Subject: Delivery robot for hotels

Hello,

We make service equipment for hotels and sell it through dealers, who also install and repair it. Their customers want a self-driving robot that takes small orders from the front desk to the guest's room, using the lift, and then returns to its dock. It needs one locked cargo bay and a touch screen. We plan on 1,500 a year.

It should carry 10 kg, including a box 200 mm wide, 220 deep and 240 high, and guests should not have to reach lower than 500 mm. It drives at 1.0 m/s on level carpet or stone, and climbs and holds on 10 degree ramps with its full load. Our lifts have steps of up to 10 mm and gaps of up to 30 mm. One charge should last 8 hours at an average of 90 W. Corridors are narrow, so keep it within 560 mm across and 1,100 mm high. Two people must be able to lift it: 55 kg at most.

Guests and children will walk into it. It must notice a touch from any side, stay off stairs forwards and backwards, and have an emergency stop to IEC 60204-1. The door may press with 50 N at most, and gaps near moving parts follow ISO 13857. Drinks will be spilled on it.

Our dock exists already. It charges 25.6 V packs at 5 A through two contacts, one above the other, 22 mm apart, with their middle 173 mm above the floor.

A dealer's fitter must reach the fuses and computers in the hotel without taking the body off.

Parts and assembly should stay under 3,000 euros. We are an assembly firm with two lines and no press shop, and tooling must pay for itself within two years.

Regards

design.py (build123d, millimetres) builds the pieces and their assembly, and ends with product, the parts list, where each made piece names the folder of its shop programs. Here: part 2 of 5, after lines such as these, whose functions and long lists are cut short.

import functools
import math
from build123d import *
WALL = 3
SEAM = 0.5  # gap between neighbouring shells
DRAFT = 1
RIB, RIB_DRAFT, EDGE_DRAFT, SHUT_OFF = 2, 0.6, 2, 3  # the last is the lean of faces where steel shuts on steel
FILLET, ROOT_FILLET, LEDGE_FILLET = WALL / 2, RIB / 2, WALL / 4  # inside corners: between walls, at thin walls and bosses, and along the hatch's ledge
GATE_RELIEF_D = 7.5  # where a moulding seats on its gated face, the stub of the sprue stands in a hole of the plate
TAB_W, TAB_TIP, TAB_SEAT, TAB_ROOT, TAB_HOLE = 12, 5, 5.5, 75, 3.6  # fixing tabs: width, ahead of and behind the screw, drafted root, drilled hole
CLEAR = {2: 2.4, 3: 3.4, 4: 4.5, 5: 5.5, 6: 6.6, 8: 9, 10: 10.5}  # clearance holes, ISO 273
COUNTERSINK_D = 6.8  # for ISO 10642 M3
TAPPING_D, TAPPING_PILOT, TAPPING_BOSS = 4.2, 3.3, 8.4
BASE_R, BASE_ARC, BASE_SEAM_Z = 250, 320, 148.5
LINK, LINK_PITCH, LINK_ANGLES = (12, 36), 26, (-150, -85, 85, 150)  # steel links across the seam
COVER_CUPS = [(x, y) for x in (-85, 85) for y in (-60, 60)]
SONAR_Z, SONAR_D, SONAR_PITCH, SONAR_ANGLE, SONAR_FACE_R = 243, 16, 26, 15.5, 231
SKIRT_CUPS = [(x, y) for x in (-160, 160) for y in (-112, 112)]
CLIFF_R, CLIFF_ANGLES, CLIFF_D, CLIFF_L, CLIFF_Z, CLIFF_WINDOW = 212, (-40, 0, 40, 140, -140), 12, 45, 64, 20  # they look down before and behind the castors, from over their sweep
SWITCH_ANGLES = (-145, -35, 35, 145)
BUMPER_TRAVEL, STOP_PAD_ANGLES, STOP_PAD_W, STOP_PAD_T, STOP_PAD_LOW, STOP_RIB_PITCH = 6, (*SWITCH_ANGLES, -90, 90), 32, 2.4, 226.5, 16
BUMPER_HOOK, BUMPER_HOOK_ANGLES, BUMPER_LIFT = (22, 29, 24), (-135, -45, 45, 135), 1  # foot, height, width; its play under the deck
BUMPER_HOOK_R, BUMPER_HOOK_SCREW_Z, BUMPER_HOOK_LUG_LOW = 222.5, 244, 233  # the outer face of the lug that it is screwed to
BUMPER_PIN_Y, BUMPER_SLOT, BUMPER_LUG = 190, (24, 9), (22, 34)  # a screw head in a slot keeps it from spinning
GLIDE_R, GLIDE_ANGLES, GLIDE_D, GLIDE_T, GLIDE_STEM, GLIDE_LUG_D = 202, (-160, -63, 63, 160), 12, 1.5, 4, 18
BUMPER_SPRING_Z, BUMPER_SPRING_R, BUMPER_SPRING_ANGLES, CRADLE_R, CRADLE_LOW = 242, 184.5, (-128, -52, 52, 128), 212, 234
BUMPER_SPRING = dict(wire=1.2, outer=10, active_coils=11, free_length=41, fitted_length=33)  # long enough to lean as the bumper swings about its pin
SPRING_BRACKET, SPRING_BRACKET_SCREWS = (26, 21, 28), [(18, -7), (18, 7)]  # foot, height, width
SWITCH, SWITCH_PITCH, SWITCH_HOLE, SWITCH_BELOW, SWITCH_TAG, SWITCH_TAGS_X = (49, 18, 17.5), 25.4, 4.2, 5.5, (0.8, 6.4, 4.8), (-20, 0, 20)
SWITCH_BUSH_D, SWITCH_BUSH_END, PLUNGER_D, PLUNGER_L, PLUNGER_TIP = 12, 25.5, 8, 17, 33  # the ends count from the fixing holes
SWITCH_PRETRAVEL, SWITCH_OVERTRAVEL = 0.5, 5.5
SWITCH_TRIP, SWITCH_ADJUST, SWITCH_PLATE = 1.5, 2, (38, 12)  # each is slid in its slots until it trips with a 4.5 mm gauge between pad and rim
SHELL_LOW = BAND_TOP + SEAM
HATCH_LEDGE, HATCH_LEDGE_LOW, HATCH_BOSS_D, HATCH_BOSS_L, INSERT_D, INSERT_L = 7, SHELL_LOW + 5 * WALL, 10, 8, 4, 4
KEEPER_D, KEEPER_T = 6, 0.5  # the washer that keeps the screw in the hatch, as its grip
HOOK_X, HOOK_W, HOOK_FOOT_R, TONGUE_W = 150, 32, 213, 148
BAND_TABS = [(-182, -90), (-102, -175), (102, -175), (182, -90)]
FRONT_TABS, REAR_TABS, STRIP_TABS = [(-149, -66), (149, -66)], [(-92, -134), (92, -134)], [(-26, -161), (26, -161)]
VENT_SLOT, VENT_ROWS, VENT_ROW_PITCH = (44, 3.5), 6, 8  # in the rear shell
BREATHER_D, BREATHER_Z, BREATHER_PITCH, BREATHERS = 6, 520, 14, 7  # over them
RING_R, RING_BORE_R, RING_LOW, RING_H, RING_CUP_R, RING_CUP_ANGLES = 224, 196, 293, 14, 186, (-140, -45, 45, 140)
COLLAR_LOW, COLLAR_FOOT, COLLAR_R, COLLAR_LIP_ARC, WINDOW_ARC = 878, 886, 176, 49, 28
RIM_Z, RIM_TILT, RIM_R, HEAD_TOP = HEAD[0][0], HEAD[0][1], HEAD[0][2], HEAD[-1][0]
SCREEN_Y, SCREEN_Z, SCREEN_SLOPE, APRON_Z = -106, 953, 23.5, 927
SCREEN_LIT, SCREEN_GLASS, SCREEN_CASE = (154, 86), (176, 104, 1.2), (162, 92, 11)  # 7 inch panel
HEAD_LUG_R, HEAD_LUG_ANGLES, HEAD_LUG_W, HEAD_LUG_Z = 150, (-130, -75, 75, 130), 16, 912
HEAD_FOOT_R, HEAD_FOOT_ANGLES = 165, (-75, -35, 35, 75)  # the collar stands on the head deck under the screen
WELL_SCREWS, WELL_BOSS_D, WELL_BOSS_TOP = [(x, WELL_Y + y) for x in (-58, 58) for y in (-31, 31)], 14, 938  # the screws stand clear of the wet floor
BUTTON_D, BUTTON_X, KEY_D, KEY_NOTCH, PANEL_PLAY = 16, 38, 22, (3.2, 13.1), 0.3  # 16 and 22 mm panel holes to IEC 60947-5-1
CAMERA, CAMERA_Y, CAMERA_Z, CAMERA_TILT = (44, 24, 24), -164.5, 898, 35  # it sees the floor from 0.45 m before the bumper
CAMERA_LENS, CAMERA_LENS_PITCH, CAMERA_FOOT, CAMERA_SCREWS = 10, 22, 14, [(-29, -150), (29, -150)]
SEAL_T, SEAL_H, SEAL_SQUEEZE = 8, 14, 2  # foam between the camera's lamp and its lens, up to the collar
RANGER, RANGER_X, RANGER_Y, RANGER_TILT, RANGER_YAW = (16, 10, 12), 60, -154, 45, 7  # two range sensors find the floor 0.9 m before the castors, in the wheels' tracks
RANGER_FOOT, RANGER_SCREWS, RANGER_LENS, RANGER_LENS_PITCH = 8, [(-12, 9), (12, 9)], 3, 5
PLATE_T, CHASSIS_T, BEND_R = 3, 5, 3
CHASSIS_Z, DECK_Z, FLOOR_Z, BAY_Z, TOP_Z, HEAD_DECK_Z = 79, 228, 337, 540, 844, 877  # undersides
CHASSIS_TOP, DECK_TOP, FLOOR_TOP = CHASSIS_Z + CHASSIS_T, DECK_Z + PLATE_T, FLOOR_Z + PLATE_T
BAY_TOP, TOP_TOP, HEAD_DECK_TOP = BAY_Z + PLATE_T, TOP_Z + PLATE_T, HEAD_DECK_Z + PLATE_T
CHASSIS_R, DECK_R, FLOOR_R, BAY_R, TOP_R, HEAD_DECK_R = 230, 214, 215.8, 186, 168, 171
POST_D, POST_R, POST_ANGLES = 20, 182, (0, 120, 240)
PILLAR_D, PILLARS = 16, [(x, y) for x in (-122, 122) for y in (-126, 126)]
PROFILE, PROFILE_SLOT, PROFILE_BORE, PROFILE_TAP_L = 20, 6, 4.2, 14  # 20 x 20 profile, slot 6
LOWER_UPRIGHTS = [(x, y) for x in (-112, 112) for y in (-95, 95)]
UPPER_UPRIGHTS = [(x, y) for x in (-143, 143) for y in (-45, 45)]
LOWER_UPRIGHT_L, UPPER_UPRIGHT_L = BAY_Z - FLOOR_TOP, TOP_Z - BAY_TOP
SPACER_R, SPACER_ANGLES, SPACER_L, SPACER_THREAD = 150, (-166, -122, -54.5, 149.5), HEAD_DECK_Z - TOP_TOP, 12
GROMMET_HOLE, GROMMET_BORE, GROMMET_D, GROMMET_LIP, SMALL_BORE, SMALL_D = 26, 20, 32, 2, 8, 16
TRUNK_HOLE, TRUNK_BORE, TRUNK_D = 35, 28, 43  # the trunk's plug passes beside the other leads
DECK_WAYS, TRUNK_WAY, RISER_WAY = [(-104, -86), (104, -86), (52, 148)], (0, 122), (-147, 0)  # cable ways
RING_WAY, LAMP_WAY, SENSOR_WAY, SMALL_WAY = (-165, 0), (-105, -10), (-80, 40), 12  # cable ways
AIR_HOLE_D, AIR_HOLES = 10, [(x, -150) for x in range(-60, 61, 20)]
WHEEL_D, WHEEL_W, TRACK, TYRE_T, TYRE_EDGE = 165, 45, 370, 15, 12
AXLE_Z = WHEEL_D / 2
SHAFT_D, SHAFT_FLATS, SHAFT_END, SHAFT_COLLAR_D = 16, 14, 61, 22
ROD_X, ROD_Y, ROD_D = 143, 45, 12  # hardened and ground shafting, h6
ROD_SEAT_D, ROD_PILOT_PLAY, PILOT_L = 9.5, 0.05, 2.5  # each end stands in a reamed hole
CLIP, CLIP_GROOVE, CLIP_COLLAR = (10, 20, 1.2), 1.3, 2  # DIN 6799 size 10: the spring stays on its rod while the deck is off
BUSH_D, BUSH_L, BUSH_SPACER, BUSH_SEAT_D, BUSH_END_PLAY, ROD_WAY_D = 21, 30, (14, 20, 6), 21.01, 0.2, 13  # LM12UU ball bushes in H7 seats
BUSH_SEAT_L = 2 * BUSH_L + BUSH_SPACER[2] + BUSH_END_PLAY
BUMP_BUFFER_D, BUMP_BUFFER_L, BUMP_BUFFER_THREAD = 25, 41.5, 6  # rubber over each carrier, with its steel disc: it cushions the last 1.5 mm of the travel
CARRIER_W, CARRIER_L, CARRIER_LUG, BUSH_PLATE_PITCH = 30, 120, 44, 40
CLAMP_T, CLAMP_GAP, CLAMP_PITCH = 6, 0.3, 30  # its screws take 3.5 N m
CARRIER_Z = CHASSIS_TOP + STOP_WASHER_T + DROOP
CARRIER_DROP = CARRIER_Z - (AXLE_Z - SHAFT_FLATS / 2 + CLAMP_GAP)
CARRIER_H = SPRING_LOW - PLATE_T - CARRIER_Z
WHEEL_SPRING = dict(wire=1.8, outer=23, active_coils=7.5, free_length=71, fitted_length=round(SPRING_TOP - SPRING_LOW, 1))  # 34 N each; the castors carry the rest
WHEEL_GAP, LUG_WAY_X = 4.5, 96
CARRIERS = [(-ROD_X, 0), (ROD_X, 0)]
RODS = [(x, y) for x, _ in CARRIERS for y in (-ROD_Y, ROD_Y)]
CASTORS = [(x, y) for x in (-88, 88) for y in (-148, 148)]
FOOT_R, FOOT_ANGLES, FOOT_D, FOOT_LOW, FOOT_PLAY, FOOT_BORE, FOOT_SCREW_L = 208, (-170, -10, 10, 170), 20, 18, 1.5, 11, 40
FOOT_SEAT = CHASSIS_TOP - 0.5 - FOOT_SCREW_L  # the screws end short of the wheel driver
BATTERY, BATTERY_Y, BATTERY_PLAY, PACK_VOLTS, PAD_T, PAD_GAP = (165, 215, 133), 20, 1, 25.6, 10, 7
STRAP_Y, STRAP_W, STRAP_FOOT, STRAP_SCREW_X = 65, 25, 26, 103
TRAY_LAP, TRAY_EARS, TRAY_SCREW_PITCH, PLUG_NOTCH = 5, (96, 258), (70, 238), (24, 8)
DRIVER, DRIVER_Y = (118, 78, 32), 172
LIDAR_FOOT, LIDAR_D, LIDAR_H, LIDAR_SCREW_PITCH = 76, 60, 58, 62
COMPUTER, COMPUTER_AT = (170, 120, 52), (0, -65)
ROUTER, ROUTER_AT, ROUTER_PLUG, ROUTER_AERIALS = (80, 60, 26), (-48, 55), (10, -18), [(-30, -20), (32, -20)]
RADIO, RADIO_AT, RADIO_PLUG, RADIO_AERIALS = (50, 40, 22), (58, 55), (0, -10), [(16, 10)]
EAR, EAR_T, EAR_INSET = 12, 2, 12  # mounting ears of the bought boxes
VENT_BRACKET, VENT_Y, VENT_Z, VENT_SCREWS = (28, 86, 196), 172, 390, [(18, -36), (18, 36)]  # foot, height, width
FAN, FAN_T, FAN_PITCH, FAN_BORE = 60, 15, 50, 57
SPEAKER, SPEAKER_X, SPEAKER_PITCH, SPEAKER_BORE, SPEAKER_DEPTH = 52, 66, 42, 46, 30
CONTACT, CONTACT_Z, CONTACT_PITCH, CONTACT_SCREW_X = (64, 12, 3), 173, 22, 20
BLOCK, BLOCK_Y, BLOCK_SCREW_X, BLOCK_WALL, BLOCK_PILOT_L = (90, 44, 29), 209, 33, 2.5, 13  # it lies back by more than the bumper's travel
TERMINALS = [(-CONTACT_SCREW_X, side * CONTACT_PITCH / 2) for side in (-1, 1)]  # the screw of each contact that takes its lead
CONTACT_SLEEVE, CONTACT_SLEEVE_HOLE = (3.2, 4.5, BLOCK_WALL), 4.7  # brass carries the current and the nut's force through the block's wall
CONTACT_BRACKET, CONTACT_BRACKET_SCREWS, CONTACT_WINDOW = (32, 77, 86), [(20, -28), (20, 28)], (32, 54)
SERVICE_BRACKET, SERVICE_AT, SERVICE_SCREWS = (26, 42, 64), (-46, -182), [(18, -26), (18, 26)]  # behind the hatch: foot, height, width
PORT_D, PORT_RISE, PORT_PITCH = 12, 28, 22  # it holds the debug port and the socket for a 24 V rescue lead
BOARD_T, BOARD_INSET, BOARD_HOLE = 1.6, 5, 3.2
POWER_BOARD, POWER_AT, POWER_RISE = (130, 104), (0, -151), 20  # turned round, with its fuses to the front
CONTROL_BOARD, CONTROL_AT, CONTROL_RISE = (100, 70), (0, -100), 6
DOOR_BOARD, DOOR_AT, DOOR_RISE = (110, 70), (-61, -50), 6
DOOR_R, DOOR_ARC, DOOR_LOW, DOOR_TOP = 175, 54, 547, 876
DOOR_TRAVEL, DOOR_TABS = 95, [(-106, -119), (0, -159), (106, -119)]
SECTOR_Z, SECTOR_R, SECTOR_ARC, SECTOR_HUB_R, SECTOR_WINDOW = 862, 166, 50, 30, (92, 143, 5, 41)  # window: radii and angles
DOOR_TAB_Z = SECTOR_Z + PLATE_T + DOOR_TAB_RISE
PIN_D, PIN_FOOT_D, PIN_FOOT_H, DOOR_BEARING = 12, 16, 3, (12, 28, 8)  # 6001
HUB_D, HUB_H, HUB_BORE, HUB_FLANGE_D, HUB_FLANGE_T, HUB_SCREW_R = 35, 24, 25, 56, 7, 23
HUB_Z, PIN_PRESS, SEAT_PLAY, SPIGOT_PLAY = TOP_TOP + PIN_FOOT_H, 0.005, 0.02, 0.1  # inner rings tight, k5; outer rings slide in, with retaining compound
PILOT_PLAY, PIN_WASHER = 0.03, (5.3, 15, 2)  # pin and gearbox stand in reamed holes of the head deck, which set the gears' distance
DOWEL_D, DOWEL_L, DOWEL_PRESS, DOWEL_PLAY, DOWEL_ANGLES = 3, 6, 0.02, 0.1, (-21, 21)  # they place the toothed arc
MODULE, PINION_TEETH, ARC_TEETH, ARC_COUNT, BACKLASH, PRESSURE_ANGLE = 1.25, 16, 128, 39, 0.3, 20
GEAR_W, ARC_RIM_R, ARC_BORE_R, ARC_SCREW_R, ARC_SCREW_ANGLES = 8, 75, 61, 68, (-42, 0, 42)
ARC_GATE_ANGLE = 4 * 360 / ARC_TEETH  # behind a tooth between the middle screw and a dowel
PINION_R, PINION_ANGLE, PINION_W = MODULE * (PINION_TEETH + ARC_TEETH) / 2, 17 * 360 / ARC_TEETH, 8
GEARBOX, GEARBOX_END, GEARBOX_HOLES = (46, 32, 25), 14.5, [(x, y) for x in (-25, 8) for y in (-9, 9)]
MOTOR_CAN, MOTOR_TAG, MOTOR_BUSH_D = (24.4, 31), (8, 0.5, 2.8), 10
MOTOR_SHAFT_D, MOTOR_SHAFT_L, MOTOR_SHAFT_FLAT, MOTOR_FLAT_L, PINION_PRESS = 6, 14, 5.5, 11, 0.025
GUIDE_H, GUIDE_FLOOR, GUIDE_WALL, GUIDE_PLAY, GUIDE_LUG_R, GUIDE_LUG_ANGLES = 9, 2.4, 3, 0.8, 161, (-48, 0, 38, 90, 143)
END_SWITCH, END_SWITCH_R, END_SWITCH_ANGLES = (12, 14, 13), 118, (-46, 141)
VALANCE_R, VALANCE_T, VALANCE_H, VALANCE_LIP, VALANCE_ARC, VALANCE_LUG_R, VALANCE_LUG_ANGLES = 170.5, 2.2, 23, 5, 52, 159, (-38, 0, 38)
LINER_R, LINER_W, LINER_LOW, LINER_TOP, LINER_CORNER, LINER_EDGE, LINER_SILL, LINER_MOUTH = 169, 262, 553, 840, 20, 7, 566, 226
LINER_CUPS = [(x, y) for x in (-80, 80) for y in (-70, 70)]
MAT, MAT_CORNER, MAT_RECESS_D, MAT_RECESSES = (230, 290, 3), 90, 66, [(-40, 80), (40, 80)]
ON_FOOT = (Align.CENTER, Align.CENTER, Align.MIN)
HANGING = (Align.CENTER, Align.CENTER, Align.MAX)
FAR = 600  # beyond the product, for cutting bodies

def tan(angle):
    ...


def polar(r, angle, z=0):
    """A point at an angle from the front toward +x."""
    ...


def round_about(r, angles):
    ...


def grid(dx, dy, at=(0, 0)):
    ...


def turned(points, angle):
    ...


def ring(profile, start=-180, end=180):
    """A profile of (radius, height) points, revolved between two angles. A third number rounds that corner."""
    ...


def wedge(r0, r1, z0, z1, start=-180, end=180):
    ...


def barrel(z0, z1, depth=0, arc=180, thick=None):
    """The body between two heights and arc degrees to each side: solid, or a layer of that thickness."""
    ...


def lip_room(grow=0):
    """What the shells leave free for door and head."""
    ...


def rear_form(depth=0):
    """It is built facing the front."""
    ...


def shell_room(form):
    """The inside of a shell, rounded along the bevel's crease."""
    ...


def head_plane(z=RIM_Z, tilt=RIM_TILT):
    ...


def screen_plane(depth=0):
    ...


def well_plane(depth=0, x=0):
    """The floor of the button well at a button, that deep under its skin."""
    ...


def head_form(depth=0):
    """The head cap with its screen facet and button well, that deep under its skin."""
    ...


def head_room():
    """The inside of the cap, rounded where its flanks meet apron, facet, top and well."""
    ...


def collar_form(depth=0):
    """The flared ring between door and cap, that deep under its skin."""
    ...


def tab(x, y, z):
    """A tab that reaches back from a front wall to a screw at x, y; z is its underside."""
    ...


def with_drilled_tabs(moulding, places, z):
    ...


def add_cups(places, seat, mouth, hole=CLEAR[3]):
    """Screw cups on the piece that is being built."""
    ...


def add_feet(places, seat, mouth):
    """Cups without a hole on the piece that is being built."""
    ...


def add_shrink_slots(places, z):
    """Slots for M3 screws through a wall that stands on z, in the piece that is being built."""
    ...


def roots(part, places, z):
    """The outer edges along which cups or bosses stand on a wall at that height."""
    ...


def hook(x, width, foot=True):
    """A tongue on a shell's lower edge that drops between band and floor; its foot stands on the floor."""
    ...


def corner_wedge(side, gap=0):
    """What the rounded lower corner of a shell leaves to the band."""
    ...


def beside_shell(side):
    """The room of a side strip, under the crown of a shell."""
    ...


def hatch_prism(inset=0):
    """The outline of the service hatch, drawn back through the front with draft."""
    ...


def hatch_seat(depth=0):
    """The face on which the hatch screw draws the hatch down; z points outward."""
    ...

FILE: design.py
def moulded_rear_shell():
    with BuildPart() as shell:
        add(rear_form())
        add(shell_room(rear_form), mode=Mode.SUBTRACT)
        add([beside_shell(side) for side in (-1, 1)], mode=Mode.SUBTRACT)
        add([corner_wedge(side) for side in (-1, 1)], mode=Mode.SUBTRACT)
        with BuildSketch(Plane.XZ.offset(VENT_Y + 5)):  # slots for fan and speakers
            with Locations((0, VENT_Z)):
                with GridLocations(SPEAKER_X, VENT_ROW_PITCH, 3, VENT_ROWS):
                    SlotOverall(*VENT_SLOT)
            with Locations((0, BREATHER_Z)):
                with GridLocations(BREATHER_PITCH, 1, BREATHERS, 1):
                    Circle(BREATHER_D / 2)
        extrude(amount=50, mode=Mode.SUBTRACT)
        add([hook(-HOOK_X, HOOK_W), hook(HOOK_X, HOOK_W), hook(0, TONGUE_W, foot=False)])
        add([tab(x, y, HEAD_DECK_TOP) & (rear_form(WALL / 2) + lip_room()) for x, y in REAR_TABS])
    return shell.part


def make_rear_shell():
    return with_drilled_tabs(moulded_rear_shell(), REAR_TABS, HEAD_DECK_TOP)


def make_hatch():
    with BuildPart() as hatch:
        add(barrel(SHELL_LOW, BAY_Z, 0, 60, WALL) & hatch_prism(0.8))
        add(hook(0, TONGUE_W, foot=False))
        with Locations(hatch_seat()):
            Cylinder(HATCH_BOSS_D / 2 - 0.5, WALL / 2, align=ON_FOOT)
        with Locations(hatch_seat(-WALL - 0.7)):
            CounterSinkHole(CLEAR[3] / 2, COUNTERSINK_D / 2, depth=2 * WALL, counter_sink_angle=90)
        with Locations(hatch_seat()):  # room for the screw's keeper
            Cylinder(KEEPER_D / 2 + 0.2, KEEPER_T + 0.1, align=ON_FOOT, mode=Mode.SUBTRACT)
    return hatch.part


def moulded_door():
    with BuildPart() as door:
        add(ring([(DOOR_R - WALL, DOOR_LOW), (DOOR_R, DOOR_LOW), (DOOR_R, DOOR_TOP - 1.5), (DOOR_R - 1.5, DOOR_TOP), (DOOR_R - WALL, DOOR_TOP)], -DOOR_ARC, DOOR_ARC))
        add([tab(x, y, DOOR_TAB_Z) & wedge(0, DOOR_R - 1, TOP_Z, DOOR_TOP) for x, y in DOOR_TABS])
    return door.part


def make_door():
    return with_drilled_tabs(moulded_door(), DOOR_TABS, DOOR_TAB_Z)


def make_collar():
    """Black polycarbonate that passes infrared: the depth camera and the range sensors look through its front, whose faces are parallel down to the lower edge."""
    lip_bore = COLLAR_R - 1.8
    with BuildPart() as collar:
        add(collar_form())
        add(collar_form(WALL) & wedge(0, BASE_R, COLLAR_FOOT, HEAD_TOP), mode=Mode.SUBTRACT)
        add(collar_form(WALL) & wedge(0, BASE_R, HEAD_DECK_Z, HEAD_TOP, -WINDOW_ARC, WINDOW_ARC), mode=Mode.SUBTRACT)
        add(ring([(0, COLLAR_LOW), (lip_bore + 0.2, COLLAR_LOW), (lip_bore, COLLAR_FOOT), (0, COLLAR_FOOT)], WINDOW_ARC, 360 - WINDOW_ARC), mode=Mode.SUBTRACT)  # under the lugs it draws downward
        add(wedge(0, BASE_R, COLLAR_LOW, COLLAR_FOOT, COLLAR_LIP_ARC, 360 - COLLAR_LIP_ARC), mode=Mode.SUBTRACT)
        with BuildSketch(Plane.XY.offset(COLLAR_FOOT)):  # lugs for the cap and for the feet
            for r, angles in ((HEAD_LUG_R, HEAD_LUG_ANGLES), (HEAD_FOOT_R, HEAD_FOOT_ANGLES)):
                with Locations(*[Pos(polar(COLLAR_R, angle)) * Rot(0, 0, angle + 90) for angle in angles]):
                    SlotCenterToCenter(2 * (COLLAR_R - r), HEAD_LUG_W)
            Circle(COLLAR_R + 1, mode=Mode.INTERSECT)
        extrude(amount=WALL)
        add_cups(round_about(HEAD_LUG_R, HEAD_LUG_ANGLES), HEAD_LUG_Z, COLLAR_FOOT, CLEAR[4])
        add_feet(round_about(HEAD_FOOT_R, HEAD_FOOT_ANGLES), HEAD_DECK_TOP, COLLAR_FOOT + WALL)
    return collar.part


def make_head_cap():
    foot, bosses = HEAD_LUG_Z, round_about(HEAD_LUG_R, HEAD_LUG_ANGLES)
    with BuildPart() as cap:
        add(head_form())
        add(head_room(), mode=Mode.SUBTRACT)
        for x, y in bosses:
            roof, normal = max(head_form(WALL).faces().filter_by(GeomType.BSPLINE), key=lambda f: f.center().Y * y).find_intersection_points(Axis((x, y, foot), (0, 0, 1)))[0]
            top = roof.Z + 4 * WALL
            boss = ring([(TAPPING_PILOT / 2, foot), (TAPPING_BOSS / 2, foot), (TAPPING_BOSS / 2 + (top - foot) * tan(RIB_DRAFT), top), (TAPPING_PILOT / 2 - (top - foot) * tan(RIB_DRAFT), top)])
            add((Pos(x, y) * boss).solid().split(Plane(roof + normal * WALL / 2, z_dir=normal), keep=Keep.BOTTOM))
        with BuildSketch(screen_plane(SCREEN_GLASS[2])):  # the glass lies flush
            RectangleRounded(SCREEN_GLASS[0] + SEAM, SCREEN_GLASS[1] + SEAM, 8)
        extrude(amount=WALL, taper=-SCREEN_SLOPE - 2, mode=Mode.SUBTRACT)
        with BuildSketch(Plane.XY.offset(APRON_Z)):
            with Locations((0, screen_plane(WALL * 0.7).origin.Y)):
                RectangleRounded(SCREEN_CASE[0] + 2, (SCREEN_CASE[1] + 3) * math.cos(math.radians(SCREEN_SLOPE)), 2)
        extrude(amount=HEAD_TOP - APRON_Z, mode=Mode.SUBTRACT)
        with BuildSketch(Plane(well_plane(WALL / 2).origin)):
            with Locations((-BUTTON_X, 0), (0, 0)):
                Circle((BUTTON_D + PANEL_PLAY) / 2)
            with Locations((BUTTON_X, 0)):
                Circle((KEY_D + PANEL_PLAY) / 2)
                Rectangle(*KEY_NOTCH, align=(Align.CENTER, Align.MIN))
        extrude(amount=WALL, both=True, mode=Mode.SUBTRACT)
        with Locations(*[(x, y, WELL_BOSS_TOP) for x, y in WELL_SCREWS]):
            Hole(CLEAR[3] / 2, WALL)
    return cap.part


# ---------------------------------------------------------------- mouldings inside


def liner_form(depth=0):
    """The tub of the cargo bay, a round with two flats, that deep under its outside."""
    with BuildPart() as form:
        for z in (LINER_LOW + depth, LINER_TOP + depth):
            less = depth + (LINER_TOP - z) * tan(DRAFT)
            with BuildSketch(Plane.XY.offset(z)) as plan:
                Circle(LINER_R - less)
                Rectangle(LINER_W - 2 * less, FAR, mode=Mode.INTERSECT)
                fillet([v for v in plan.vertices() if abs(v.Y) > 1], LINER_CORNER - less)
        loft(ruled=True)
        fillet(form.faces().sort_by(Axis.Z)[0].edges(), LINER_EDGE - depth)
    return form.part


def make_liner():
    with BuildPart() as liner:
        add(liner_form())
        add(liner_form(WALL), mode=Mode.SUBTRACT)
        with BuildSketch(Plane.XZ) as mouth:
            wide = LINER_MOUTH / 2 + (LINER_TOP - LINER_SILL) * tan(DRAFT)
            Polygon((-LINER_MOUTH / 2, LINER_SILL), (LINER_MOUTH / 2, LINER_SILL), (wide, LINER_TOP + 1), (-wide, LINER_TOP + 1), align=None)
            fillet(mouth.vertices().group_by(Axis.Y)[0], LINER_CORNER)
        extrude(amount=FAR, mode=Mode.SUBTRACT)
        add_cups(LINER_CUPS, BAY_TOP, LINER_LOW + WALL)
        add_feet([(0, 0)], BAY_TOP, LINER_LOW + WALL)
    return liner.part


def make_mat():
    with BuildPart() as mat:
        with BuildSketch():
            RectangleRounded(*MAT[:2], MAT_CORNER)
            with Locations(*MAT_RECESSES):
                Circle(MAT_RECESS_D / 2, mode=Mode.SUBTRACT)
        extrude(amount=MAT[2])
    return mat.part


def camera_plane():
    """The camera's front, with z along its line of sight."""
    return Plane(Pos(0, CAMERA_Y, CAMERA_Z) * Rot(90 + CAMERA_TILT, 0, 0))


def seal_outline():
    """From the camera's front to a little inside the collar, in y and z about the middle of that front."""
    rim = head_plane().from_local_coords((0, WALL - RIM_R))
    collar = lambda z: WALL - COLLAR_R + (rim.Y + COLLAR_R - WALL) * (z - COLLAR_LOW) / (rim.Z - COLLAR_LOW)
    ups = (-0.65 * SEAL_H, 0.35 * SEAL_H)
    return [*[(round(-up * tan(CAMERA_TILT), 2), round(up, 2)) for up in ups], *[(round(collar(CAMERA_Z + up) - SEAL_SQUEEZE - CAMERA_Y, 1), round(up, 2)) for up in ups[::-1]]]


def make_light_seal():
    with BuildPart() as seal:
        with BuildSketch():
            Polygon(*seal_outline(), align=None)
        extrude(amount=SEAL_T, dir=(0, 0, 1))
    return seal.part


def make_door_guide():
    inner, outer = DOOR_R - WALL - GUIDE_PLAY, DOOR_R + GUIDE_PLAY
    lean = GUIDE_H * tan(DRAFT)
    with BuildPart() as guide:
        add(ring([(inner - GUIDE_WALL - lean, 0), (outer + GUIDE_WALL + lean, 0), (outer + GUIDE_WALL, GUIDE_H), (outer + 0.6, GUIDE_H), (outer, GUIDE_FLOOR), (inner, GUIDE_FLOOR),
                  (inner - 0.6, GUIDE_H), (inner - GUIDE_WALL, GUIDE_H)], -DOOR_ARC - 2, DOOR_ARC + DOOR_TRAVEL + 2))
        with BuildSketch():
            for angle in GUIDE_LUG_ANGLES:
                with Locations(Pos(polar(GUIDE_LUG_R + 1, angle)) * Rot(0, 0, angle)):
                    RectangleRounded(16, 17, 3)
        extrude(amount=WALL)
        add_shrink_slots(round_about(GUIDE_LUG_R, GUIDE_LUG_ANGLES), 0)
    return guide.part


def make_valance():
    """It covers the top plate's cut edge, and screens the door's drive while the door is open: the slot above it is 7 mm, to ISO 13857."""
    inner = VALANCE_R - VALANCE_T
    up, down = VALANCE_H * tan(DRAFT), VALANCE_LIP * tan(DRAFT)
    with BuildPart() as valance:
        add(ring([(inner + down, -VALANCE_LIP), (VALANCE_R - down, -VALANCE_LIP), (VALANCE_R, 0), (VALANCE_R - up, VALANCE_H), (inner + up, VALANCE_H), (inner, 0)], -VALANCE_ARC, VALANCE_ARC))
        with BuildSketch():
            for angle in VALANCE_LUG_ANGLES:
                with Locations(Pos(polar(VALANCE_LUG_R + 2, angle)) * Rot(0, 0, angle)):
                    RectangleRounded(16, 17, 1)
            with Locations(*round_about(VALANCE_LUG_R, VALANCE_LUG_ANGLES)):
                Circle(CLEAR[3] / 2, mode=Mode.SUBTRACT)
        extrude(amount=WALL)
    return valance.part


def tooth_line(teeth, count, first):
    """Involute teeth from root to root, the middle of the first at that angle from the front."""
    pitch = MODULE * teeth / 2
    base, tip, root = pitch * math.cos(math.radians(PRESSURE_ANGLE)), pitch + MODULE, pitch - 1.25 * MODULE
    involute = lambda r: math.tan(math.acos(base / r)) - math.acos(base / r)
    half = lambda r: math.degrees((math.pi * MODULE - BACKLASH) / 4 / pitch + involute(pitch) - involute(max(r, base)))
    start, step, edges = max(base, root + 0.3), 360 / teeth, []
    for k in range(count):
        at = lambda r, side, more=0: polar(r, first + k * step + side * (half(r) + more))
        foot = math.degrees(0.15 / root)
        edges += [Edge.make_line(at(root, -1, foot), at(start, -1)), Edge.make_three_point_arc(at(start, -1), at(pitch, -1), at(tip, -1)), Edge.make_line(at(tip, -1), at(tip, 1)),
                  Edge.make_three_point_arc(at(tip, 1), at(pitch, 1), at(start, 1)), Edge.make_line(at(start, 1), at(root, 1, foot))]
        if k < count - 1 or count == teeth:
            edges.append(Edge.make_line(at(root, 1, foot), at(root, -1, foot - step)))
    return edges


def make_toothed_arc():
    span = (ARC_COUNT - 1) * 180 / ARC_TEETH
    with BuildPart() as arc:
        with BuildSketch():
            with BuildLine():
                teeth = tooth_line(ARC_TEETH, ARC_COUNT, -span)
                add(teeth)
                ends = [polar(ARC_BORE_R, side * (span + 1)) for side in (-1, 1)]
                Line(teeth[0] @ 0, ends[0])
                ThreePointArc(ends[0], polar(ARC_BORE_R, 0), ends[1])
                Line(ends[1], teeth[-1] @ 1)
            make_face()
            with Locations(*round_about(ARC_SCREW_R, ARC_SCREW_ANGLES)):
                Circle(CLEAR[3] / 2, mode=Mode.SUBTRACT)
            with Locations(*round_about(ARC_SCREW_R, DOWEL_ANGLES)):
                Circle((DOWEL_D + DOWEL_PLAY) / 2, mode=Mode.SUBTRACT)
        extrude(amount=GEAR_W)
        add(ring([(0, WALL), (ARC_RIM_R - 0.2, WALL), (ARC_RIM_R, GEAR_W), (0, GEAR_W)]), mode=Mode.SUBTRACT)
    return arc.part


def make_pinion():
    with BuildPart() as pinion:
        with BuildSketch():
            with BuildLine():
                add(tooth_line(PINION_TEETH, PINION_TEETH, 90))
            make_face()
        extrude(amount=PINION_W)
        with BuildSketch():  # pressed on the motor's 6 mm shaft, H7/s6; the flat carries the torque
            Circle((MOTOR_SHAFT_D - PINION_PRESS) / 2)
            with Locations((0, MOTOR_SHAFT_FLAT - MOTOR_SHAFT_D / 2)):
                Rectangle(MOTOR_SHAFT_D, MOTOR_SHAFT_D, align=(Align.CENTER, Align.MIN), mode=Mode.SUBTRACT)
        extrude(amount=PINION_W, mode=Mode.SUBTRACT)
    return pinion.part


def block_form(depth=0):
    with BuildPart() as form:
        with BuildSketch():
            RectangleRounded(BLOCK[0] - 2 * depth, BLOCK[1] - 2 * depth, 5 - depth)
        extrude(amount=BLOCK[2] - depth, taper=DRAFT)
        fillet(form.edges().group_by(Axis.Z)[-1], 1.5 * BLOCK_WALL - depth)
    return form.part


def make_charging_block():
    inside = BLOCK[2] - BLOCK_WALL
    with BuildPart() as block:
        add(block_form())
        add(block_form(BLOCK_WALL), mode=Mode.SUBTRACT)
        for x in (-BLOCK_SCREW_X, BLOCK_SCREW_X):  # bosses, cored from both ends
            add(Pos(x, 0) * ring([(TAPPING_PILOT / 2, 0), (TAPPING_BOSS / 2, 0), (TAPPING_BOSS / 2 + 0.3, inside), (0, inside), (0, BLOCK_PILOT_L), (TAPPING_PILOT / 2 - 0.15, BLOCK_PILOT_L)]))
            with Locations((x, 0, BLOCK_PILOT_L + RIB)):
                Cone(2.2, 2.5, BLOCK[2] - BLOCK_PILOT_L - RIB, align=ON_FOOT, mode=Mode.SUBTRACT)
        fillet(roots(block, [(-BLOCK_SCREW_X, 0), (BLOCK_SCREW_X, 0)], inside), ROOT_FILLET)
        with Locations(Pos(0, 0, BLOCK[2])):
            with GridLocations(2 * CONTACT_SCREW_X, CONTACT_PITCH, 2, 2):
                Hole(CLEAR[3] / 2, BLOCK_WALL)
            with Locations(*TERMINALS):
                Hole(CONTACT_SLEEVE_HOLE / 2, BLOCK_WALL)
    return block.part


# ---------------------------------------------------------------- sheet metal. A hole of a whole metric size is tapped.


def holes(*rows):
    """Round holes in the sketch that is being drawn: (diameter, places)."""
    add([Pos(x, y) * Face(Wire.make_circle(d / 2)) for d, places in rows for x, y in places], mode=Mode.SUBTRACT)


def tab_notches(tabs):
    """Room for the drafted roots of tabs: (turn about the axis, places)."""
    notch = Pos(0, -TAB_SEAT - TAB_ROOT / 2) * Face.make_rect(TAB_W + 3, TAB_ROOT)
    add([Rot(0, 0, turn) * Pos(x, y) * notch for turn, places in tabs for x, y in places], mode=Mode.SUBTRACT)


def ears(size, at=(0, 0)):
    """The screws of a bought box: four, or two if it is small."""
    return grid(size[0] + EAR, size[1] - 2 * EAR_INSET, at) if size[0] > 100 else [(at[0] + side * (size[0] + EAR) / 2, at[1]) for side in (-1, 1)]


def board_screws(size, at=(0, 0)):
    return grid(size[0] - 2 * BOARD_INSET, size[1] - 2 * BOARD_INSET, at)


def placed(where, points):
    return [tuple((where * Pos(p)).position)[:2] for p in points]


SPRING_BRACKETS_AT = [Rot(0, 0, angle) * Pos(0, -BUMPER_SPRING_R, DECK_TOP) * Rot(0, 0, 90) for angle in BUMPER_SPRING_ANGLES]
VENT_BRACKET_AT = Pos(0, VENT_Y, FLOOR_TOP) * Rot(0, 0, -90)
CONTACT_BRACKET_AT = Location(Plane((0, BLOCK_Y, DECK_Z), (0, -1, 0), (0, 0, -1)))
BLOCK_AT = Location(Plane((0, BLOCK_Y, CONTACT_Z), (-1, 0, 0), (0, 1, 0)))
SWITCH_R = DECK_R + BUMPER_TRAVEL - SWITCH_TRIP + SWITCH_PRETRAVEL - PLUNGER_TIP
SWITCHES_AT = [Rot(0, 0, angle) * Pos(0, -SWITCH_R, DECK_TOP) * Rot(0, 0, 180) for angle in SWITCH_ANGLES]
SERVICE_BRACKET_AT = Pos(*SERVICE_AT, FLOOR_TOP) * Rot(0, 0, 90)
RANGERS_AT = [Pos(side * RANGER_X, RANGER_Y, HEAD_DECK_TOP) * Rot(0, 0, side * RANGER_YAW) for side in (-1, 1)]
SONARS_AT = [Rot(0, 0, side * SONAR_ANGLE) * Pos(0, 0, SONAR_Z) for side in (-1, 1)]
END_SWITCHES_AT = [Pos(polar(END_SWITCH_R, angle, TOP_TOP)) * Rot(0, 0, angle + 90) for angle in END_SWITCH_ANGLES]
DOOR_MOTOR_AT = Location(Plane(polar(PINION_R, PINION_ANGLE, HEAD_DECK_TOP), (0, -1, 0), (0, 0, -1)))
PINION_AT = Pos(polar(PINION_R, PINION_ANGLE, HEAD_DECK_TOP - MOTOR_SHAFT_L)) * Rot(0, 0, PINION_ANGLE + 180 / PINION_TEETH)
POSTS, SPACERS, CLIFFS = round_about(POST_R, POST_ANGLES), round_about(SPACER_R, SPACER_ANGLES), round_about(CLIFF_R, CLIFF_ANGLES)
FEET = round_about(FOOT_R, FOOT_ANGLES)
STRAP_SCREWS, TRAY_SCREWS = grid(2 * STRAP_SCREW_X, 2 * STRAP_Y, (0, BATTERY_Y)), grid(*TRAY_SCREW_PITCH, (0, BATTERY_Y))
SWITCH_HOLES = [(-SWITCH_PITCH / 2, 0), (SWITCH_PITCH / 2, 0)]
SWITCH_SCREWS = [p for at in SWITCHES_AT for p in placed(at, SWITCH_HOLES)]
RANGER_HOLES = [p for at in RANGERS_AT for p in placed(at, RANGER_SCREWS)]
SPRING_SCREWS = [p for at in SPRING_BRACKETS_AT for p in placed(at, SPRING_BRACKET_SCREWS)]
END_SWITCH_SCREWS = [p for at in END_SWITCHES_AT for p in placed(at, ears(END_SWITCH))]
BAND_SCREWS = BAND_TABS + turned(BAND_TABS, 180)

REAR_SCREWS, STRIP_SCREWS = turned(REAR_TABS, 180), turned(STRIP_TABS, 90) + turned(STRIP_TABS, -90)
HUB_SCREWS = round_about(HUB_SCREW_R, (45, 135, 225, 315))
LINER_GATE, GUIDE_GATE, ARC_GATE = (0, 0), *round_about(DOOR_R - WALL / 2, [DOOR_TRAVEL / 2]), *round_about(ARC_RIM_R, [ARC_GATE_ANGLE])
FAN_SCREWS = grid(FAN_PITCH, FAN_PITCH)
SPEAKER_SCREWS = [p for side in (-1, 1) for p in grid(SPEAKER_PITCH, SPEAKER_PITCH, (side * SPEAKER_X, 0))]


def make_chassis():
    inner = TRACK / 2 - WHEEL_W / 2 - WHEEL_GAP
    with BuildPart() as chassis:
        with BuildSketch():
            Circle(CHASSIS_R)
            with Locations((-inner - BASE_R / 2, 0), (inner + BASE_R / 2, 0)):  # wheel arches
                RectangleRounded(BASE_R, WHEEL_D + 2 * WHEEL_GAP, 6, mode=Mode.SUBTRACT)
            with Locations((-LUG_WAY_X - BASE_R / 2, 0), (LUG_WAY_X + BASE_R / 2, 0)):  # for the carriers' lugs and the motor cables
                RectangleRounded(BASE_R, CARRIER_LUG + 6, 6, mode=Mode.SUBTRACT)
            with Locations((0, BATTERY_Y)):  # the battery goes in from below
                RectangleRounded(BATTERY[0] + 2 * BATTERY_PLAY, BATTERY[1] + 2 * BATTERY_PLAY, 4, mode=Mode.SUBTRACT)
                with Locations((0, -BATTERY[1] / 2)):
                    RectangleRounded(PLUG_NOTCH[0], 2 * PLUG_NOTCH[1], 3, mode=Mode.SUBTRACT)
            holes((CLEAR[10], CASTORS), (CLEAR[6], PILLARS), (ROD_SEAT_D, RODS), (CLIFF_D + 0.5, CLIFFS), (5, STRAP_SCREWS + TRAY_SCREWS),
                  (6, FEET), (3, SKIRT_CUPS + ears(DRIVER, (0, DRIVER_Y)) + board_screws(POWER_BOARD, POWER_AT)))
        extrude(amount=CHASSIS_T)
    return chassis.part


def make_sensor_deck():
    with BuildPart() as deck:
        with BuildSketch():
            Circle(DECK_R)
            with Locations(*[Rot(0, 0, angle) * Pos(x, -SWITCH_R) for angle in SWITCH_ANGLES for x, _ in SWITCH_HOLES]):
                SlotCenterToCenter(2 * SWITCH_ADJUST, CLEAR[4], rotation=90, mode=Mode.SUBTRACT)
            holes((CLEAR[8], POSTS), (CLEAR[6], PILLARS + CARRIERS), (ROD_SEAT_D, RODS), (GROMMET_HOLE, DECK_WAYS), (5, [(0, BUMPER_PIN_Y)]), (4, SPRING_SCREWS),
                  (3, COVER_CUPS + placed(CONTACT_BRACKET_AT, CONTACT_BRACKET_SCREWS) + grid(LIDAR_SCREW_PITCH, LIDAR_SCREW_PITCH) + board_screws(CONTROL_BOARD, CONTROL_AT)))
        extrude(amount=PLATE_T)
    return deck.part


def make_body_floor():
    with BuildPart() as floor:
        with BuildSketch():
            Circle(FLOOR_R)
            tab_notches([(0, BAND_TABS), (180, BAND_TABS)])
            holes((CLEAR[8], POSTS), (CLEAR[5], LOWER_UPRIGHTS), (TRUNK_HOLE, [TRUNK_WAY]), (SMALL_WAY, [RING_WAY]), (AIR_HOLE_D, AIR_HOLES),
                  (3, BAND_SCREWS + round_about(RING_CUP_R, RING_CUP_ANGLES) + placed(VENT_BRACKET_AT, VENT_SCREWS) + placed(SERVICE_BRACKET_AT, SERVICE_SCREWS)),
                  (3, ears(COMPUTER, COMPUTER_AT) + ears(ROUTER, ROUTER_AT) + ears(RADIO, RADIO_AT)))
        extrude(amount=PLATE_T)
    return floor.part


def make_bay_floor():
    with BuildPart() as floor:
        with BuildSketch():
            Circle(BAY_R)
            holes((CLEAR[5], LOWER_UPRIGHTS + UPPER_UPRIGHTS), (GROMMET_HOLE, [RISER_WAY]), (GATE_RELIEF_D, [LINER_GATE, GUIDE_GATE]), (3, LINER_CUPS + round_about(GUIDE_LUG_R, GUIDE_LUG_ANGLES)))
        extrude(amount=PLATE_T)
    return floor.part


def make_top_plate():
    with BuildPart() as plate:
        with BuildSketch():
            Circle(TOP_R)
            holes((CLEAR[5], UPPER_UPRIGHTS + SPACERS + [(0, 0)]), (GROMMET_HOLE, [RISER_WAY]), (SMALL_WAY, [LAMP_WAY]),
                  (3, END_SWITCH_SCREWS + round_about(VALANCE_LUG_R, VALANCE_LUG_ANGLES)))
        extrude(amount=PLATE_T)
    return plate.part


def make_head_deck():
    with BuildPart() as deck:
        with BuildSketch():
            Circle(HEAD_DECK_R)
            tab_notches([(0, FRONT_TABS), (180, REAR_TABS), (90, STRIP_TABS), (-90, STRIP_TABS)])
            holes((CLEAR[5], SPACERS), (GROMMET_HOLE, [RISER_WAY, SENSOR_WAY]), (PIN_D + PILOT_PLAY, [(0, 0)]), (MOTOR_BUSH_D + PILOT_PLAY, placed(DOOR_MOTOR_AT, [(0, 0)])),
                  (CLEAR[3], placed(DOOR_MOTOR_AT, GEARBOX_HOLES)), (3, FRONT_TABS + REAR_SCREWS + STRIP_SCREWS),
                  (3, WELL_SCREWS + CAMERA_SCREWS + RANGER_HOLES + board_screws(DOOR_BOARD, DOOR_AT)))
        extrude(amount=PLATE_T)
    return deck.part


def make_door_sector():
    r0, r1, start, end = SECTOR_WINDOW
    with BuildPart() as sector:
        with BuildSketch():
            with BuildLine():
                rim = ThreePointArc(*[polar(SECTOR_R, angle) for angle in (-SECTOR_ARC, 0, SECTOR_ARC)])
                Polyline(rim @ 1, (0, 0), rim @ 0)
            make_face()
            Circle(SECTOR_HUB_R)
            holes((HUB_D + SPIGOT_PLAY, [(0, 0)]), (CLEAR[4], HUB_SCREWS), (3, DOOR_TABS + round_about(ARC_SCREW_R, ARC_SCREW_ANGLES)),
                  (DOWEL_D - DOWEL_PRESS, round_about(ARC_SCREW_R, DOWEL_ANGLES)), (GATE_RELIEF_D, [ARC_GATE]))
        extrude(amount=PLATE_T)
        for side in (-1, 1):
            with BuildSketch() as window:
                with BuildLine():
                    arcs = [ThreePointArc(*[polar(r, side * a) for a in (start, (start + end) / 2, end)]) for r in (r0, r1)]
                    Line(arcs[0] @ 0, arcs[1] @ 0)
                    Line(arcs[0] @ 1, arcs[1] @ 1)
                make_face()
                fillet(window.vertices(), 8)
            extrude(amount=PLATE_T, both=True, mode=Mode.SUBTRACT)
    return sector.part


def make_clamp_cap():
    with BuildPart() as cap:
        with BuildSketch():
            RectangleRounded(CARRIER_W - 2, CARRIER_LUG + 2, 4)
            holes((CLEAR[6], [(0, -CLAMP_PITCH / 2), (0, CLAMP_PITCH / 2)]))
        extrude(amount=CLAMP_T)
    return cap.part


def make_bush_plate():
    """It shuts the ball bushes in, and seats the springs."""
    with BuildPart() as plate:
        with BuildSketch():
            RectangleRounded(CARRIER_W, CARRIER_L, 4)
            holes((ROD_WAY_D, [(0, -ROD_Y), (0, ROD_Y)]), (CLEAR[4], [(0, -BUSH_PLATE_PITCH / 2), (0, BUSH_PLATE_PITCH / 2)]))
        extrude(amount=PLATE_T)
    return plate.part


def make_bumper_link():
    with BuildPart() as link:
        with BuildSketch():
            RectangleRounded(*LINK, 1)
            holes((3, [(0, -LINK_PITCH / 2), (0, LINK_PITCH / 2)]))
        extrude(amount=PLATE_T)
    return link.part


def make_switch_plate():
    """The nut of a bumper switch, under the deck's slots."""
    with BuildPart() as plate:
        with BuildSketch():
            RectangleRounded(*SWITCH_PLATE, 3)
            holes((4, SWITCH_HOLES))
        extrude(amount=PLATE_T)
    return plate.part


def make_charging_contact():
    with BuildPart() as contact:
        with BuildSketch():
            SlotOverall(*CONTACT[:2])
        extrude(amount=CONTACT[2])
        with Locations((-CONTACT_SCREW_X, 0, CONTACT[2]), (CONTACT_SCREW_X, 0, CONTACT[2])):
            CounterSinkHole(CLEAR[3] / 2, COUNTERSINK_D / 2, counter_sink_angle=90)
    return contact.part


def folded(line, width):
    """Sheet bent along y. line runs along its underside in x and z, with the metal on its left."""
    ways = [(Vector(*b) - Vector(*a)).normalized() for a, b in zip(line, line[1:])]
    lefts = [Vector(-w.Y, w.X) * PLATE_T for w in ways]
    upper = [Vector(*p) + shift for p, shift in zip(line, [lefts[0], *(a + b for a, b in zip(lefts, lefts[1:])), lefts[-1]])]
    with BuildPart() as part:
        with BuildSketch(Plane.XZ) as section:
            Polygon(*line, *upper[::-1], align=None)
            for k in range(1, len(line) - 1):
                outside, inside = (line[k], upper[k]) if ways[k - 1].cross(ways[k]).Z > 0 else (upper[k], line[k])
                fillet(section.vertices().sort_by_distance(Vector(outside))[0], BEND_R + PLATE_T)
                fillet(section.vertices().sort_by_distance(Vector(inside))[0], BEND_R)
        extrude(amount=width / 2, both=True)
    return part.part


def angle_line(size):
    return [(0, size[1]), (0, 0), (size[0], 0)]


STRAP_HALF, STRAP_H = BATTERY[0] / 2 + BATTERY_PLAY + PLATE_T, BATTERY[2] + PAD_GAP - CHASSIS_T
STRAP_LINE = [(-STRAP_HALF - STRAP_FOOT, STRAP_H), (-STRAP_HALF, STRAP_H), (-STRAP_HALF, 0), (STRAP_HALF, 0), (STRAP_HALF, STRAP_H), (STRAP_HALF + STRAP_FOOT, STRAP_H)]


def make_battery_tray():
    with BuildPart() as tray:
        with BuildSketch():
            RectangleRounded(BATTERY[0] + 2 * TRAY_LAP, BATTERY[1], 20)
            RectangleRounded(*TRAY_EARS, 8)
            holes((CLEAR[5], grid(*TRAY_SCREW_PITCH)))
        extrude(amount=PLATE_T)
    return tray.part


def make_battery_strap():
    with BuildPart() as strap:
        add(folded(STRAP_LINE, STRAP_W))
        with Locations((-STRAP_SCREW_X, 0, STRAP_H), (STRAP_SCREW_X, 0, STRAP_H)):
            Hole(CLEAR[5] / 2)
    return strap.part


def make_spring_bracket():
    with BuildPart() as bracket:
        add(folded(angle_line(SPRING_BRACKET), SPRING_BRACKET[2]))
        with Locations(*SPRING_BRACKET_SCREWS):
            Hole(CLEAR[4] / 2)
        with Locations(Plane((0, 0, BUMPER_SPRING_Z - DECK_TOP), z_dir=(-1, 0, 0))):  # for the screw whose head centres the spring
            Hole(3 / 2, PLATE_T)
    return bracket.part


BUMPER_HOOK_SCREW_RISE = BUMPER_HOOK_SCREW_Z - (DECK_Z - BUMPER_LIFT - PLATE_T)


def make_bumper_hook():
    """Its foot reaches under the sensor deck, so the robot may be lifted by its bumper."""
    with BuildPart() as bracket:
        add(folded(angle_line(BUMPER_HOOK), BUMPER_HOOK[2]))
        with Locations(Plane((0, 0, BUMPER_HOOK_SCREW_RISE), z_dir=(-1, 0, 0))):
            Hole(5 / 2, PLATE_T)
    return bracket.part


def make_contact_bracket():
    with BuildPart() as bracket:
        add(folded(angle_line(CONTACT_BRACKET), CONTACT_BRACKET[2]))
        with Locations(*CONTACT_BRACKET_SCREWS):
            Hole(CLEAR[3] / 2)
        with Locations((BLOCK_Y - BUMPER_PIN_Y, 0)):  # for the end of the bumper's pin
            Hole(CLEAR[6] / 2)
        with BuildSketch(Plane.YZ):
            with Locations((0, DECK_Z - CONTACT_Z)):
                RectangleRounded(CONTACT_WINDOW[1], CONTACT_WINDOW[0], 4)
                with Locations((-BLOCK_SCREW_X, 0), (BLOCK_SCREW_X, 0)):
                    Circle(CLEAR[4] / 2)
        extrude(amount=PLATE_T, mode=Mode.SUBTRACT)
    return bracket.part


def make_service_bracket():
    with BuildPart() as bracket:
        add(folded(angle_line(SERVICE_BRACKET), SERVICE_BRACKET[2]))
        with Locations(*SERVICE_SCREWS):
            Hole(CLEAR[3] / 2)
        with BuildSketch(Plane.YZ):
            with Locations((-PORT_PITCH / 2, PORT_RISE), (PORT_PITCH / 2, PORT_RISE)):
                Circle((PORT_D + PANEL_PLAY) / 2)
        extrude(amount=PLATE_T, mode=Mode.SUBTRACT)
    return bracket.part


def make_vent_bracket():
    with BuildPart() as bracket:
        add(folded(angle_line(VENT_BRACKET), VENT_BRACKET[2]))
        with Locations(*VENT_SCREWS):
            Hole(CLEAR[3] / 2)
        with BuildSketch(Plane.YZ):
            with Locations((0, VENT_Z - FLOOR_TOP)):
                Circle(FAN_BORE / 2)
                with Locations((-SPEAKER_X, 0), (SPEAKER_X, 0)):
                    Circle(SPEAKER_BORE / 2)
                with Locations(*FAN_SCREWS, *SPEAKER_SCREWS):
                    Circle(3 / 2)
        extrude(amount=PLATE_T, mode=Mode.SUBTRACT)
    return bracket.part


# ---------------------------------------------------------------- turned, milled and sawn pieces

PITCH = {2: 0.4, 3: 0.5, 4: 0.7, 5: 0.8, 6: 1, 8: 1.25, 10: 1.5}  # ISO metric coarse
CORE = {2: 1.6, 3: 2.5, 4: 3.3, 5: 4.2, 6: 5, 8: 6.8}  # tap drills
CHAMFER = 0.5


def tap_depths(d):
    """Length of thread and of full drilled hole in a blind tapped end."""
    return 2.5 * d, 2.5 * d + 3 * PITCH[d]


def tapped(d):
    """A blind tapped hole that goes down from z = 0."""
    thread, drilled = tap_depths(d)
    return ring([(0, 0), (d / 2 + CHAMFER, 0), (d / 2, -CHAMFER), (d / 2, -thread), (CORE[d] / 2, -thread), (CORE[d] / 2, -drilled), (0, -drilled - CORE[d] / 2 / tan(59))])


def drilled_through(length, d):
    return length < 2 * tap_depths(d)[1] + d


def stud(steps, thread):
    """A round bar of steps (diameter, length) from z = 0 up, chamfered and tapped at both ends."""
    with BuildPart() as bar:
        z = 0
        for d, length in steps:
            with Locations((0, 0, z)):
                Cylinder(d / 2, length, align=ON_FOOT)
            z += length
        rims = bar.edges().filter_by(GeomType.CIRCLE).group_by(Axis.Z)
        chamfer(rims[0] + rims[-1], CHAMFER)
        add([Pos(0, 0, z) * tapped(thread), Rot(180, 0, 0) * tapped(thread)], mode=Mode.SUBTRACT)
        if drilled_through(z, thread):
            Hole(CORE[thread] / 2)
    return bar.part


POST_THREAD, PILLAR_THREAD, PIN_THREAD = 8, 6, 5
POST_STEPS, PILLAR_STEPS = [(POST_D, FLOOR_Z - DECK_TOP)], [(PILLAR_D, DECK_Z - CHASSIS_TOP)]
ROD_L, ROD_PILOT_D, ROD_LEAD_IN = DECK_Z - CHASSIS_TOP + 2 * PILOT_L, ROD_SEAT_D - ROD_PILOT_PLAY, 0.3
PIN_STEPS = [(PIN_FOOT_D, PIN_FOOT_H), (PIN_D + PIN_PRESS, HEAD_DECK_Z + PILOT_L - HUB_Z)]


def make_post():
    return stud(POST_STEPS, POST_THREAD)


def make_pillar():
    return stud(PILLAR_STEPS, PILLAR_THREAD)


def make_guide_rod():
    groove_top = ROD_L - PILOT_L - CLIP_COLLAR
    with BuildPart() as rod:
        add(stud([(ROD_PILOT_D, PILOT_L), (ROD_D, ROD_L - 2 * PILOT_L), (ROD_PILOT_D, PILOT_L)], PILLAR_THREAD))
        chamfer(rod.edges().filter_by(GeomType.CIRCLE).group_by(SortBy.RADIUS)[-1], ROD_LEAD_IN)
        add(wedge(CLIP[0] / 2, ROD_D, groove_top - CLIP_GROOVE, groove_top), mode=Mode.SUBTRACT)
    return rod.part


def make_door_pin():
    return stud(PIN_STEPS, PIN_THREAD)


def make_foot():
    """It hangs from the chassis, with its screw sunk from below."""
    with BuildPart() as foot:
        Cylinder(FOOT_D / 2, CHASSIS_Z - FOOT_LOW, align=ON_FOOT)
        fillet(foot.edges().group_by(Axis.Z)[0], 2)
        Hole(CLEAR[6] / 2)
        Cylinder(FOOT_BORE / 2, FOOT_SEAT - FOOT_LOW, align=ON_FOOT, mode=Mode.SUBTRACT)
    return foot.part


def make_door_hub():
    seat_d, seat_l = DOOR_BEARING[1] + SEAT_PLAY, DOOR_BEARING[2]
    flange_top = SECTOR_Z - HUB_Z
    with BuildPart() as hub:
        Cylinder(HUB_D / 2, HUB_H, align=ON_FOOT)
        with Locations((0, 0, flange_top)):
            Cylinder(HUB_FLANGE_D / 2, HUB_FLANGE_T, align=HANGING)
        Hole(HUB_BORE / 2)
        Cylinder(seat_d / 2, seat_l, align=ON_FOOT, mode=Mode.SUBTRACT)  # seats of two 6001 bearings
        with Locations((0, 0, HUB_H)):
            Cylinder(seat_d / 2, seat_l, align=HANGING, mode=Mode.SUBTRACT)
        rims = hub.edges().filter_by(GeomType.CIRCLE).group_by(Axis.Z)
        chamfer(rims[0] + rims[-1], CHAMFER)
        with Locations(*HUB_SCREWS):
            Hole(4 / 2)
    return hub.part


SHAFT_SEAT = AXLE_Z + SHAFT_FLATS / 2 - CARRIER_Z
SHAFT_SLOT = SHAFT_D + 0.1


def make_wheel_carrier():
    with BuildPart() as carrier:
        Box(CARRIER_W, CARRIER_L, CARRIER_H, align=ON_FOOT)
        Box(CARRIER_W, CARRIER_LUG, CARRIER_DROP, align=HANGING)
        with Locations((0, 0, SHAFT_SEAT)):  # the motor shaft's flat bears on the floor of this slot
            Box(CARRIER_W, SHAFT_SLOT, CARRIER_DROP, align=HANGING, mode=Mode.SUBTRACT)
        with Locations((0, -ROD_Y, CARRIER_H), (0, ROD_Y, CARRIER_H)):
            CounterBoreHole(ROD_WAY_D / 2, BUSH_SEAT_D / 2, BUSH_SEAT_L)
        rims = carrier.edges().filter_by(GeomType.CIRCLE).group_by(Axis.Z)
        chamfer(rims[0] + rims[-1], CHAMFER)
        add([Pos(0, side * BUSH_PLATE_PITCH / 2, CARRIER_H) * tapped(4) for side in (-1, 1)], mode=Mode.SUBTRACT)
        add([Pos(0, side * CLAMP_PITCH / 2, -CARRIER_DROP) * Rot(180, 0, 0) * tapped(6) for side in (-1, 1)], mode=Mode.SUBTRACT)
    return carrier.part


def profile_outline():
    """The section of the 20 x 20 profile with four slots."""
    half, mouth, lip, wide, core = PROFILE / 2, PROFILE_SLOT / 2, 1.8, 5.5, 4.2
    side = [(-half + 0.8, -half), (-mouth, -half), (-mouth, lip - half), (-wide, lip - half), (-wide, -wide - 1.3), (1.3 - core, -core)]
    side += [(-x, y) for x, y in side[::-1]]
    return [(round(x, 3), round(y, 3)) for turn in (0, 90, 180, 270) for x, y in turned(side, turn)]


def upright(length):
    with BuildPart() as profile:
        with BuildSketch():
            Polygon(*profile_outline(), align=None)
            Circle(PROFILE_BORE / 2, mode=Mode.SUBTRACT)
        extrude(amount=length)
        with Locations((0, 0, 0), (0, 0, length)):
            Cylinder(5 / 2, 2 * PROFILE_TAP_L, mode=Mode.SUBTRACT)
    return profile.part


def make_lower_upright():
    return upright(LOWER_UPRIGHT_L)


def make_upper_upright():
    return upright(UPPER_UPRIGHT_L)


def coil(spring):
    with BuildPart() as tube:
        with BuildSketch():
            Circle(spring["outer"] / 2)
            Circle(spring["outer"] / 2 - spring["wire"], mode=Mode.SUBTRACT)
        extrude(amount=spring["fitted_length"])
    return tube.part


def make_wheel_spring():
    return coil(WHEEL_SPRING)


def make_bumper_spring():
    return coil(BUMPER_SPRING)


def bare_board(size):
    with BuildPart() as board:
        with BuildSketch():
            Rectangle(*size)
            holes((BOARD_HOLE, board_screws(size)))
        extrude(amount=BOARD_T)
    return board.part


def make_power_board():
    return bare_board(POWER_BOARD)


def make_control_board():
    return bare_board(CONTROL_BOARD)


def make_door_board():
    return bare_board(DOOR_BOARD)


# ---------------------------------------------------------------- bought parts

BUTTON_HEAD = {3: (5.7, 1.65, 2), 4: (7.6, 2.2, 2.5), 5: (9.5, 2.75, 3), 6: (10.5, 3.3, 4), 8: (14, 4.4, 5)}  # ISO 7380: across, high, key
CAP_HEAD = {3: (5.5, 3, 2.5), 4: (7, 4, 3), 5: (8.5, 5, 4), 6: (10, 6, 5)}  # ISO 4762
HEXAGON = {3: 5.5, 4: 7, 5: 8, 10: 16}  # across flats


def keyed(body, top, key):
    """A screw with its hexagon socket."""
    with BuildPart() as screw:
        add(body)
        with BuildSketch(Plane.XY.offset(top)):
            RegularPolygon(key / 2, 6, major_radius=False)
        extrude(amount=-0.5 * key, mode=Mode.SUBTRACT)
    return screw.part


def shank(d, length):
    return [(0, -length), (0.38 * d, -length), (d / 2, 0.12 * d - length), (d / 2, 0)]


@functools.cache
def button_screw(d, length):
    across, high, key = BUTTON_HEAD[d]
    return keyed(ring([*shank(d, length), (across / 2, 0), (across / 2, 0.15 * high), (0.42 * across, 0.55 * high), (0.22 * across, high), (0, high)]), high, key)


@functools.cache
def cap_screw(d, length):
    across, high, key = CAP_HEAD[d]
    return keyed(ring([*shank(d, length), (across / 2, 0), (across / 2, 0.9 * high), (0.45 * across, high), (0, high)]), high, key)


def countersunk_screw(length):
    """ISO 10642 M3."""
    return keyed(ring([*shank(3, length)[:3], (1.5, -1.86), (3.36, 0), (0, 0)]), 0, 2)


def make_tapping_screw():
    """4.2 x 13, pan head."""
    with BuildPart() as screw:
        add(ring([(0, -13), (0.4, -13), (TAPPING_D / 2, -9.6), (TAPPING_D / 2, 0), (4, 0), (4, 1.9), (2.6, 3.1), (0, 3.1)]))
        with Locations(Pos(0, 0, 3.1), Pos(0, 0, 3.1) * Rot(0, 0, 90)):
            Box(4.2, 1, 3, mode=Mode.SUBTRACT)
    return screw.part


def make_dowel():
    """ISO 2338."""
    with BuildPart() as dowel:
        Cylinder(DOWEL_D / 2, DOWEL_L, align=ON_FOOT)
        chamfer(dowel.edges().filter_by(GeomType.CIRCLE), 0.3)
    return dowel.part


def make_glide():
    r, top = GLIDE_STEM / 2 + 0.04, GLIDE_T + WALL + 1.5  # its stem is sold oversize for the hole
    return ring([(0, 0), (GLIDE_D / 2 - 0.5, 0), (GLIDE_D / 2, 0.5), (GLIDE_D / 2, GLIDE_T), (r, GLIDE_T), (r, top - 0.5), (r - 0.5, top), (0, top)])


def make_bump_buffer():
    """It hangs under z = 0."""
    with BuildPart() as buffer:
        Cylinder(BUMP_BUFFER_D / 2, BUMP_BUFFER_L, align=HANGING)
        fillet(buffer.edges().group_by(Axis.Z)[0], 2)
        Hole(6 / 2, BUMP_BUFFER_THREAD)
    return buffer.part


def make_clip():
    """DIN 6799, open toward +x."""
    with BuildPart() as clip:
        with BuildSketch():
            Circle(CLIP[1] / 2)
            Circle(CLIP[0] / 2, mode=Mode.SUBTRACT)
            Rectangle(CLIP[1], 0.83 * CLIP[0], align=(Align.MIN, Align.CENTER), mode=Mode.SUBTRACT)
        extrude(amount=CLIP[2])
    return clip.part


@functools.cache
def hexagon(flats, high, bore):
    """A nut tapped right through."""
    with BuildPart() as nut:
        Cylinder(0.59 * flats, high, align=ON_FOOT)
        chamfer(nut.edges().filter_by(GeomType.CIRCLE), min(0.08 * flats, high / 5))
        with BuildSketch():
            RegularPolygon(flats / 2, 6, major_radius=False)
        extrude(amount=high, mode=Mode.INTERSECT)
        if bore:
            Hole(bore / 2)
    return nut.part


def make_castor_nut():
    """ISO 7040 M10, with its nylon ring."""
    with BuildPart() as nut:
        add(hexagon(HEXAGON[10], 8.4, 10))
        add(ring([(5, 8.4), (7.5, 8.4), (7.5, 10.3), (6.4, 11.4), (5, 11.4)]))
    return nut.part


def standoff_thread(high, d):
    return min(high - 1.5, 2 * d)
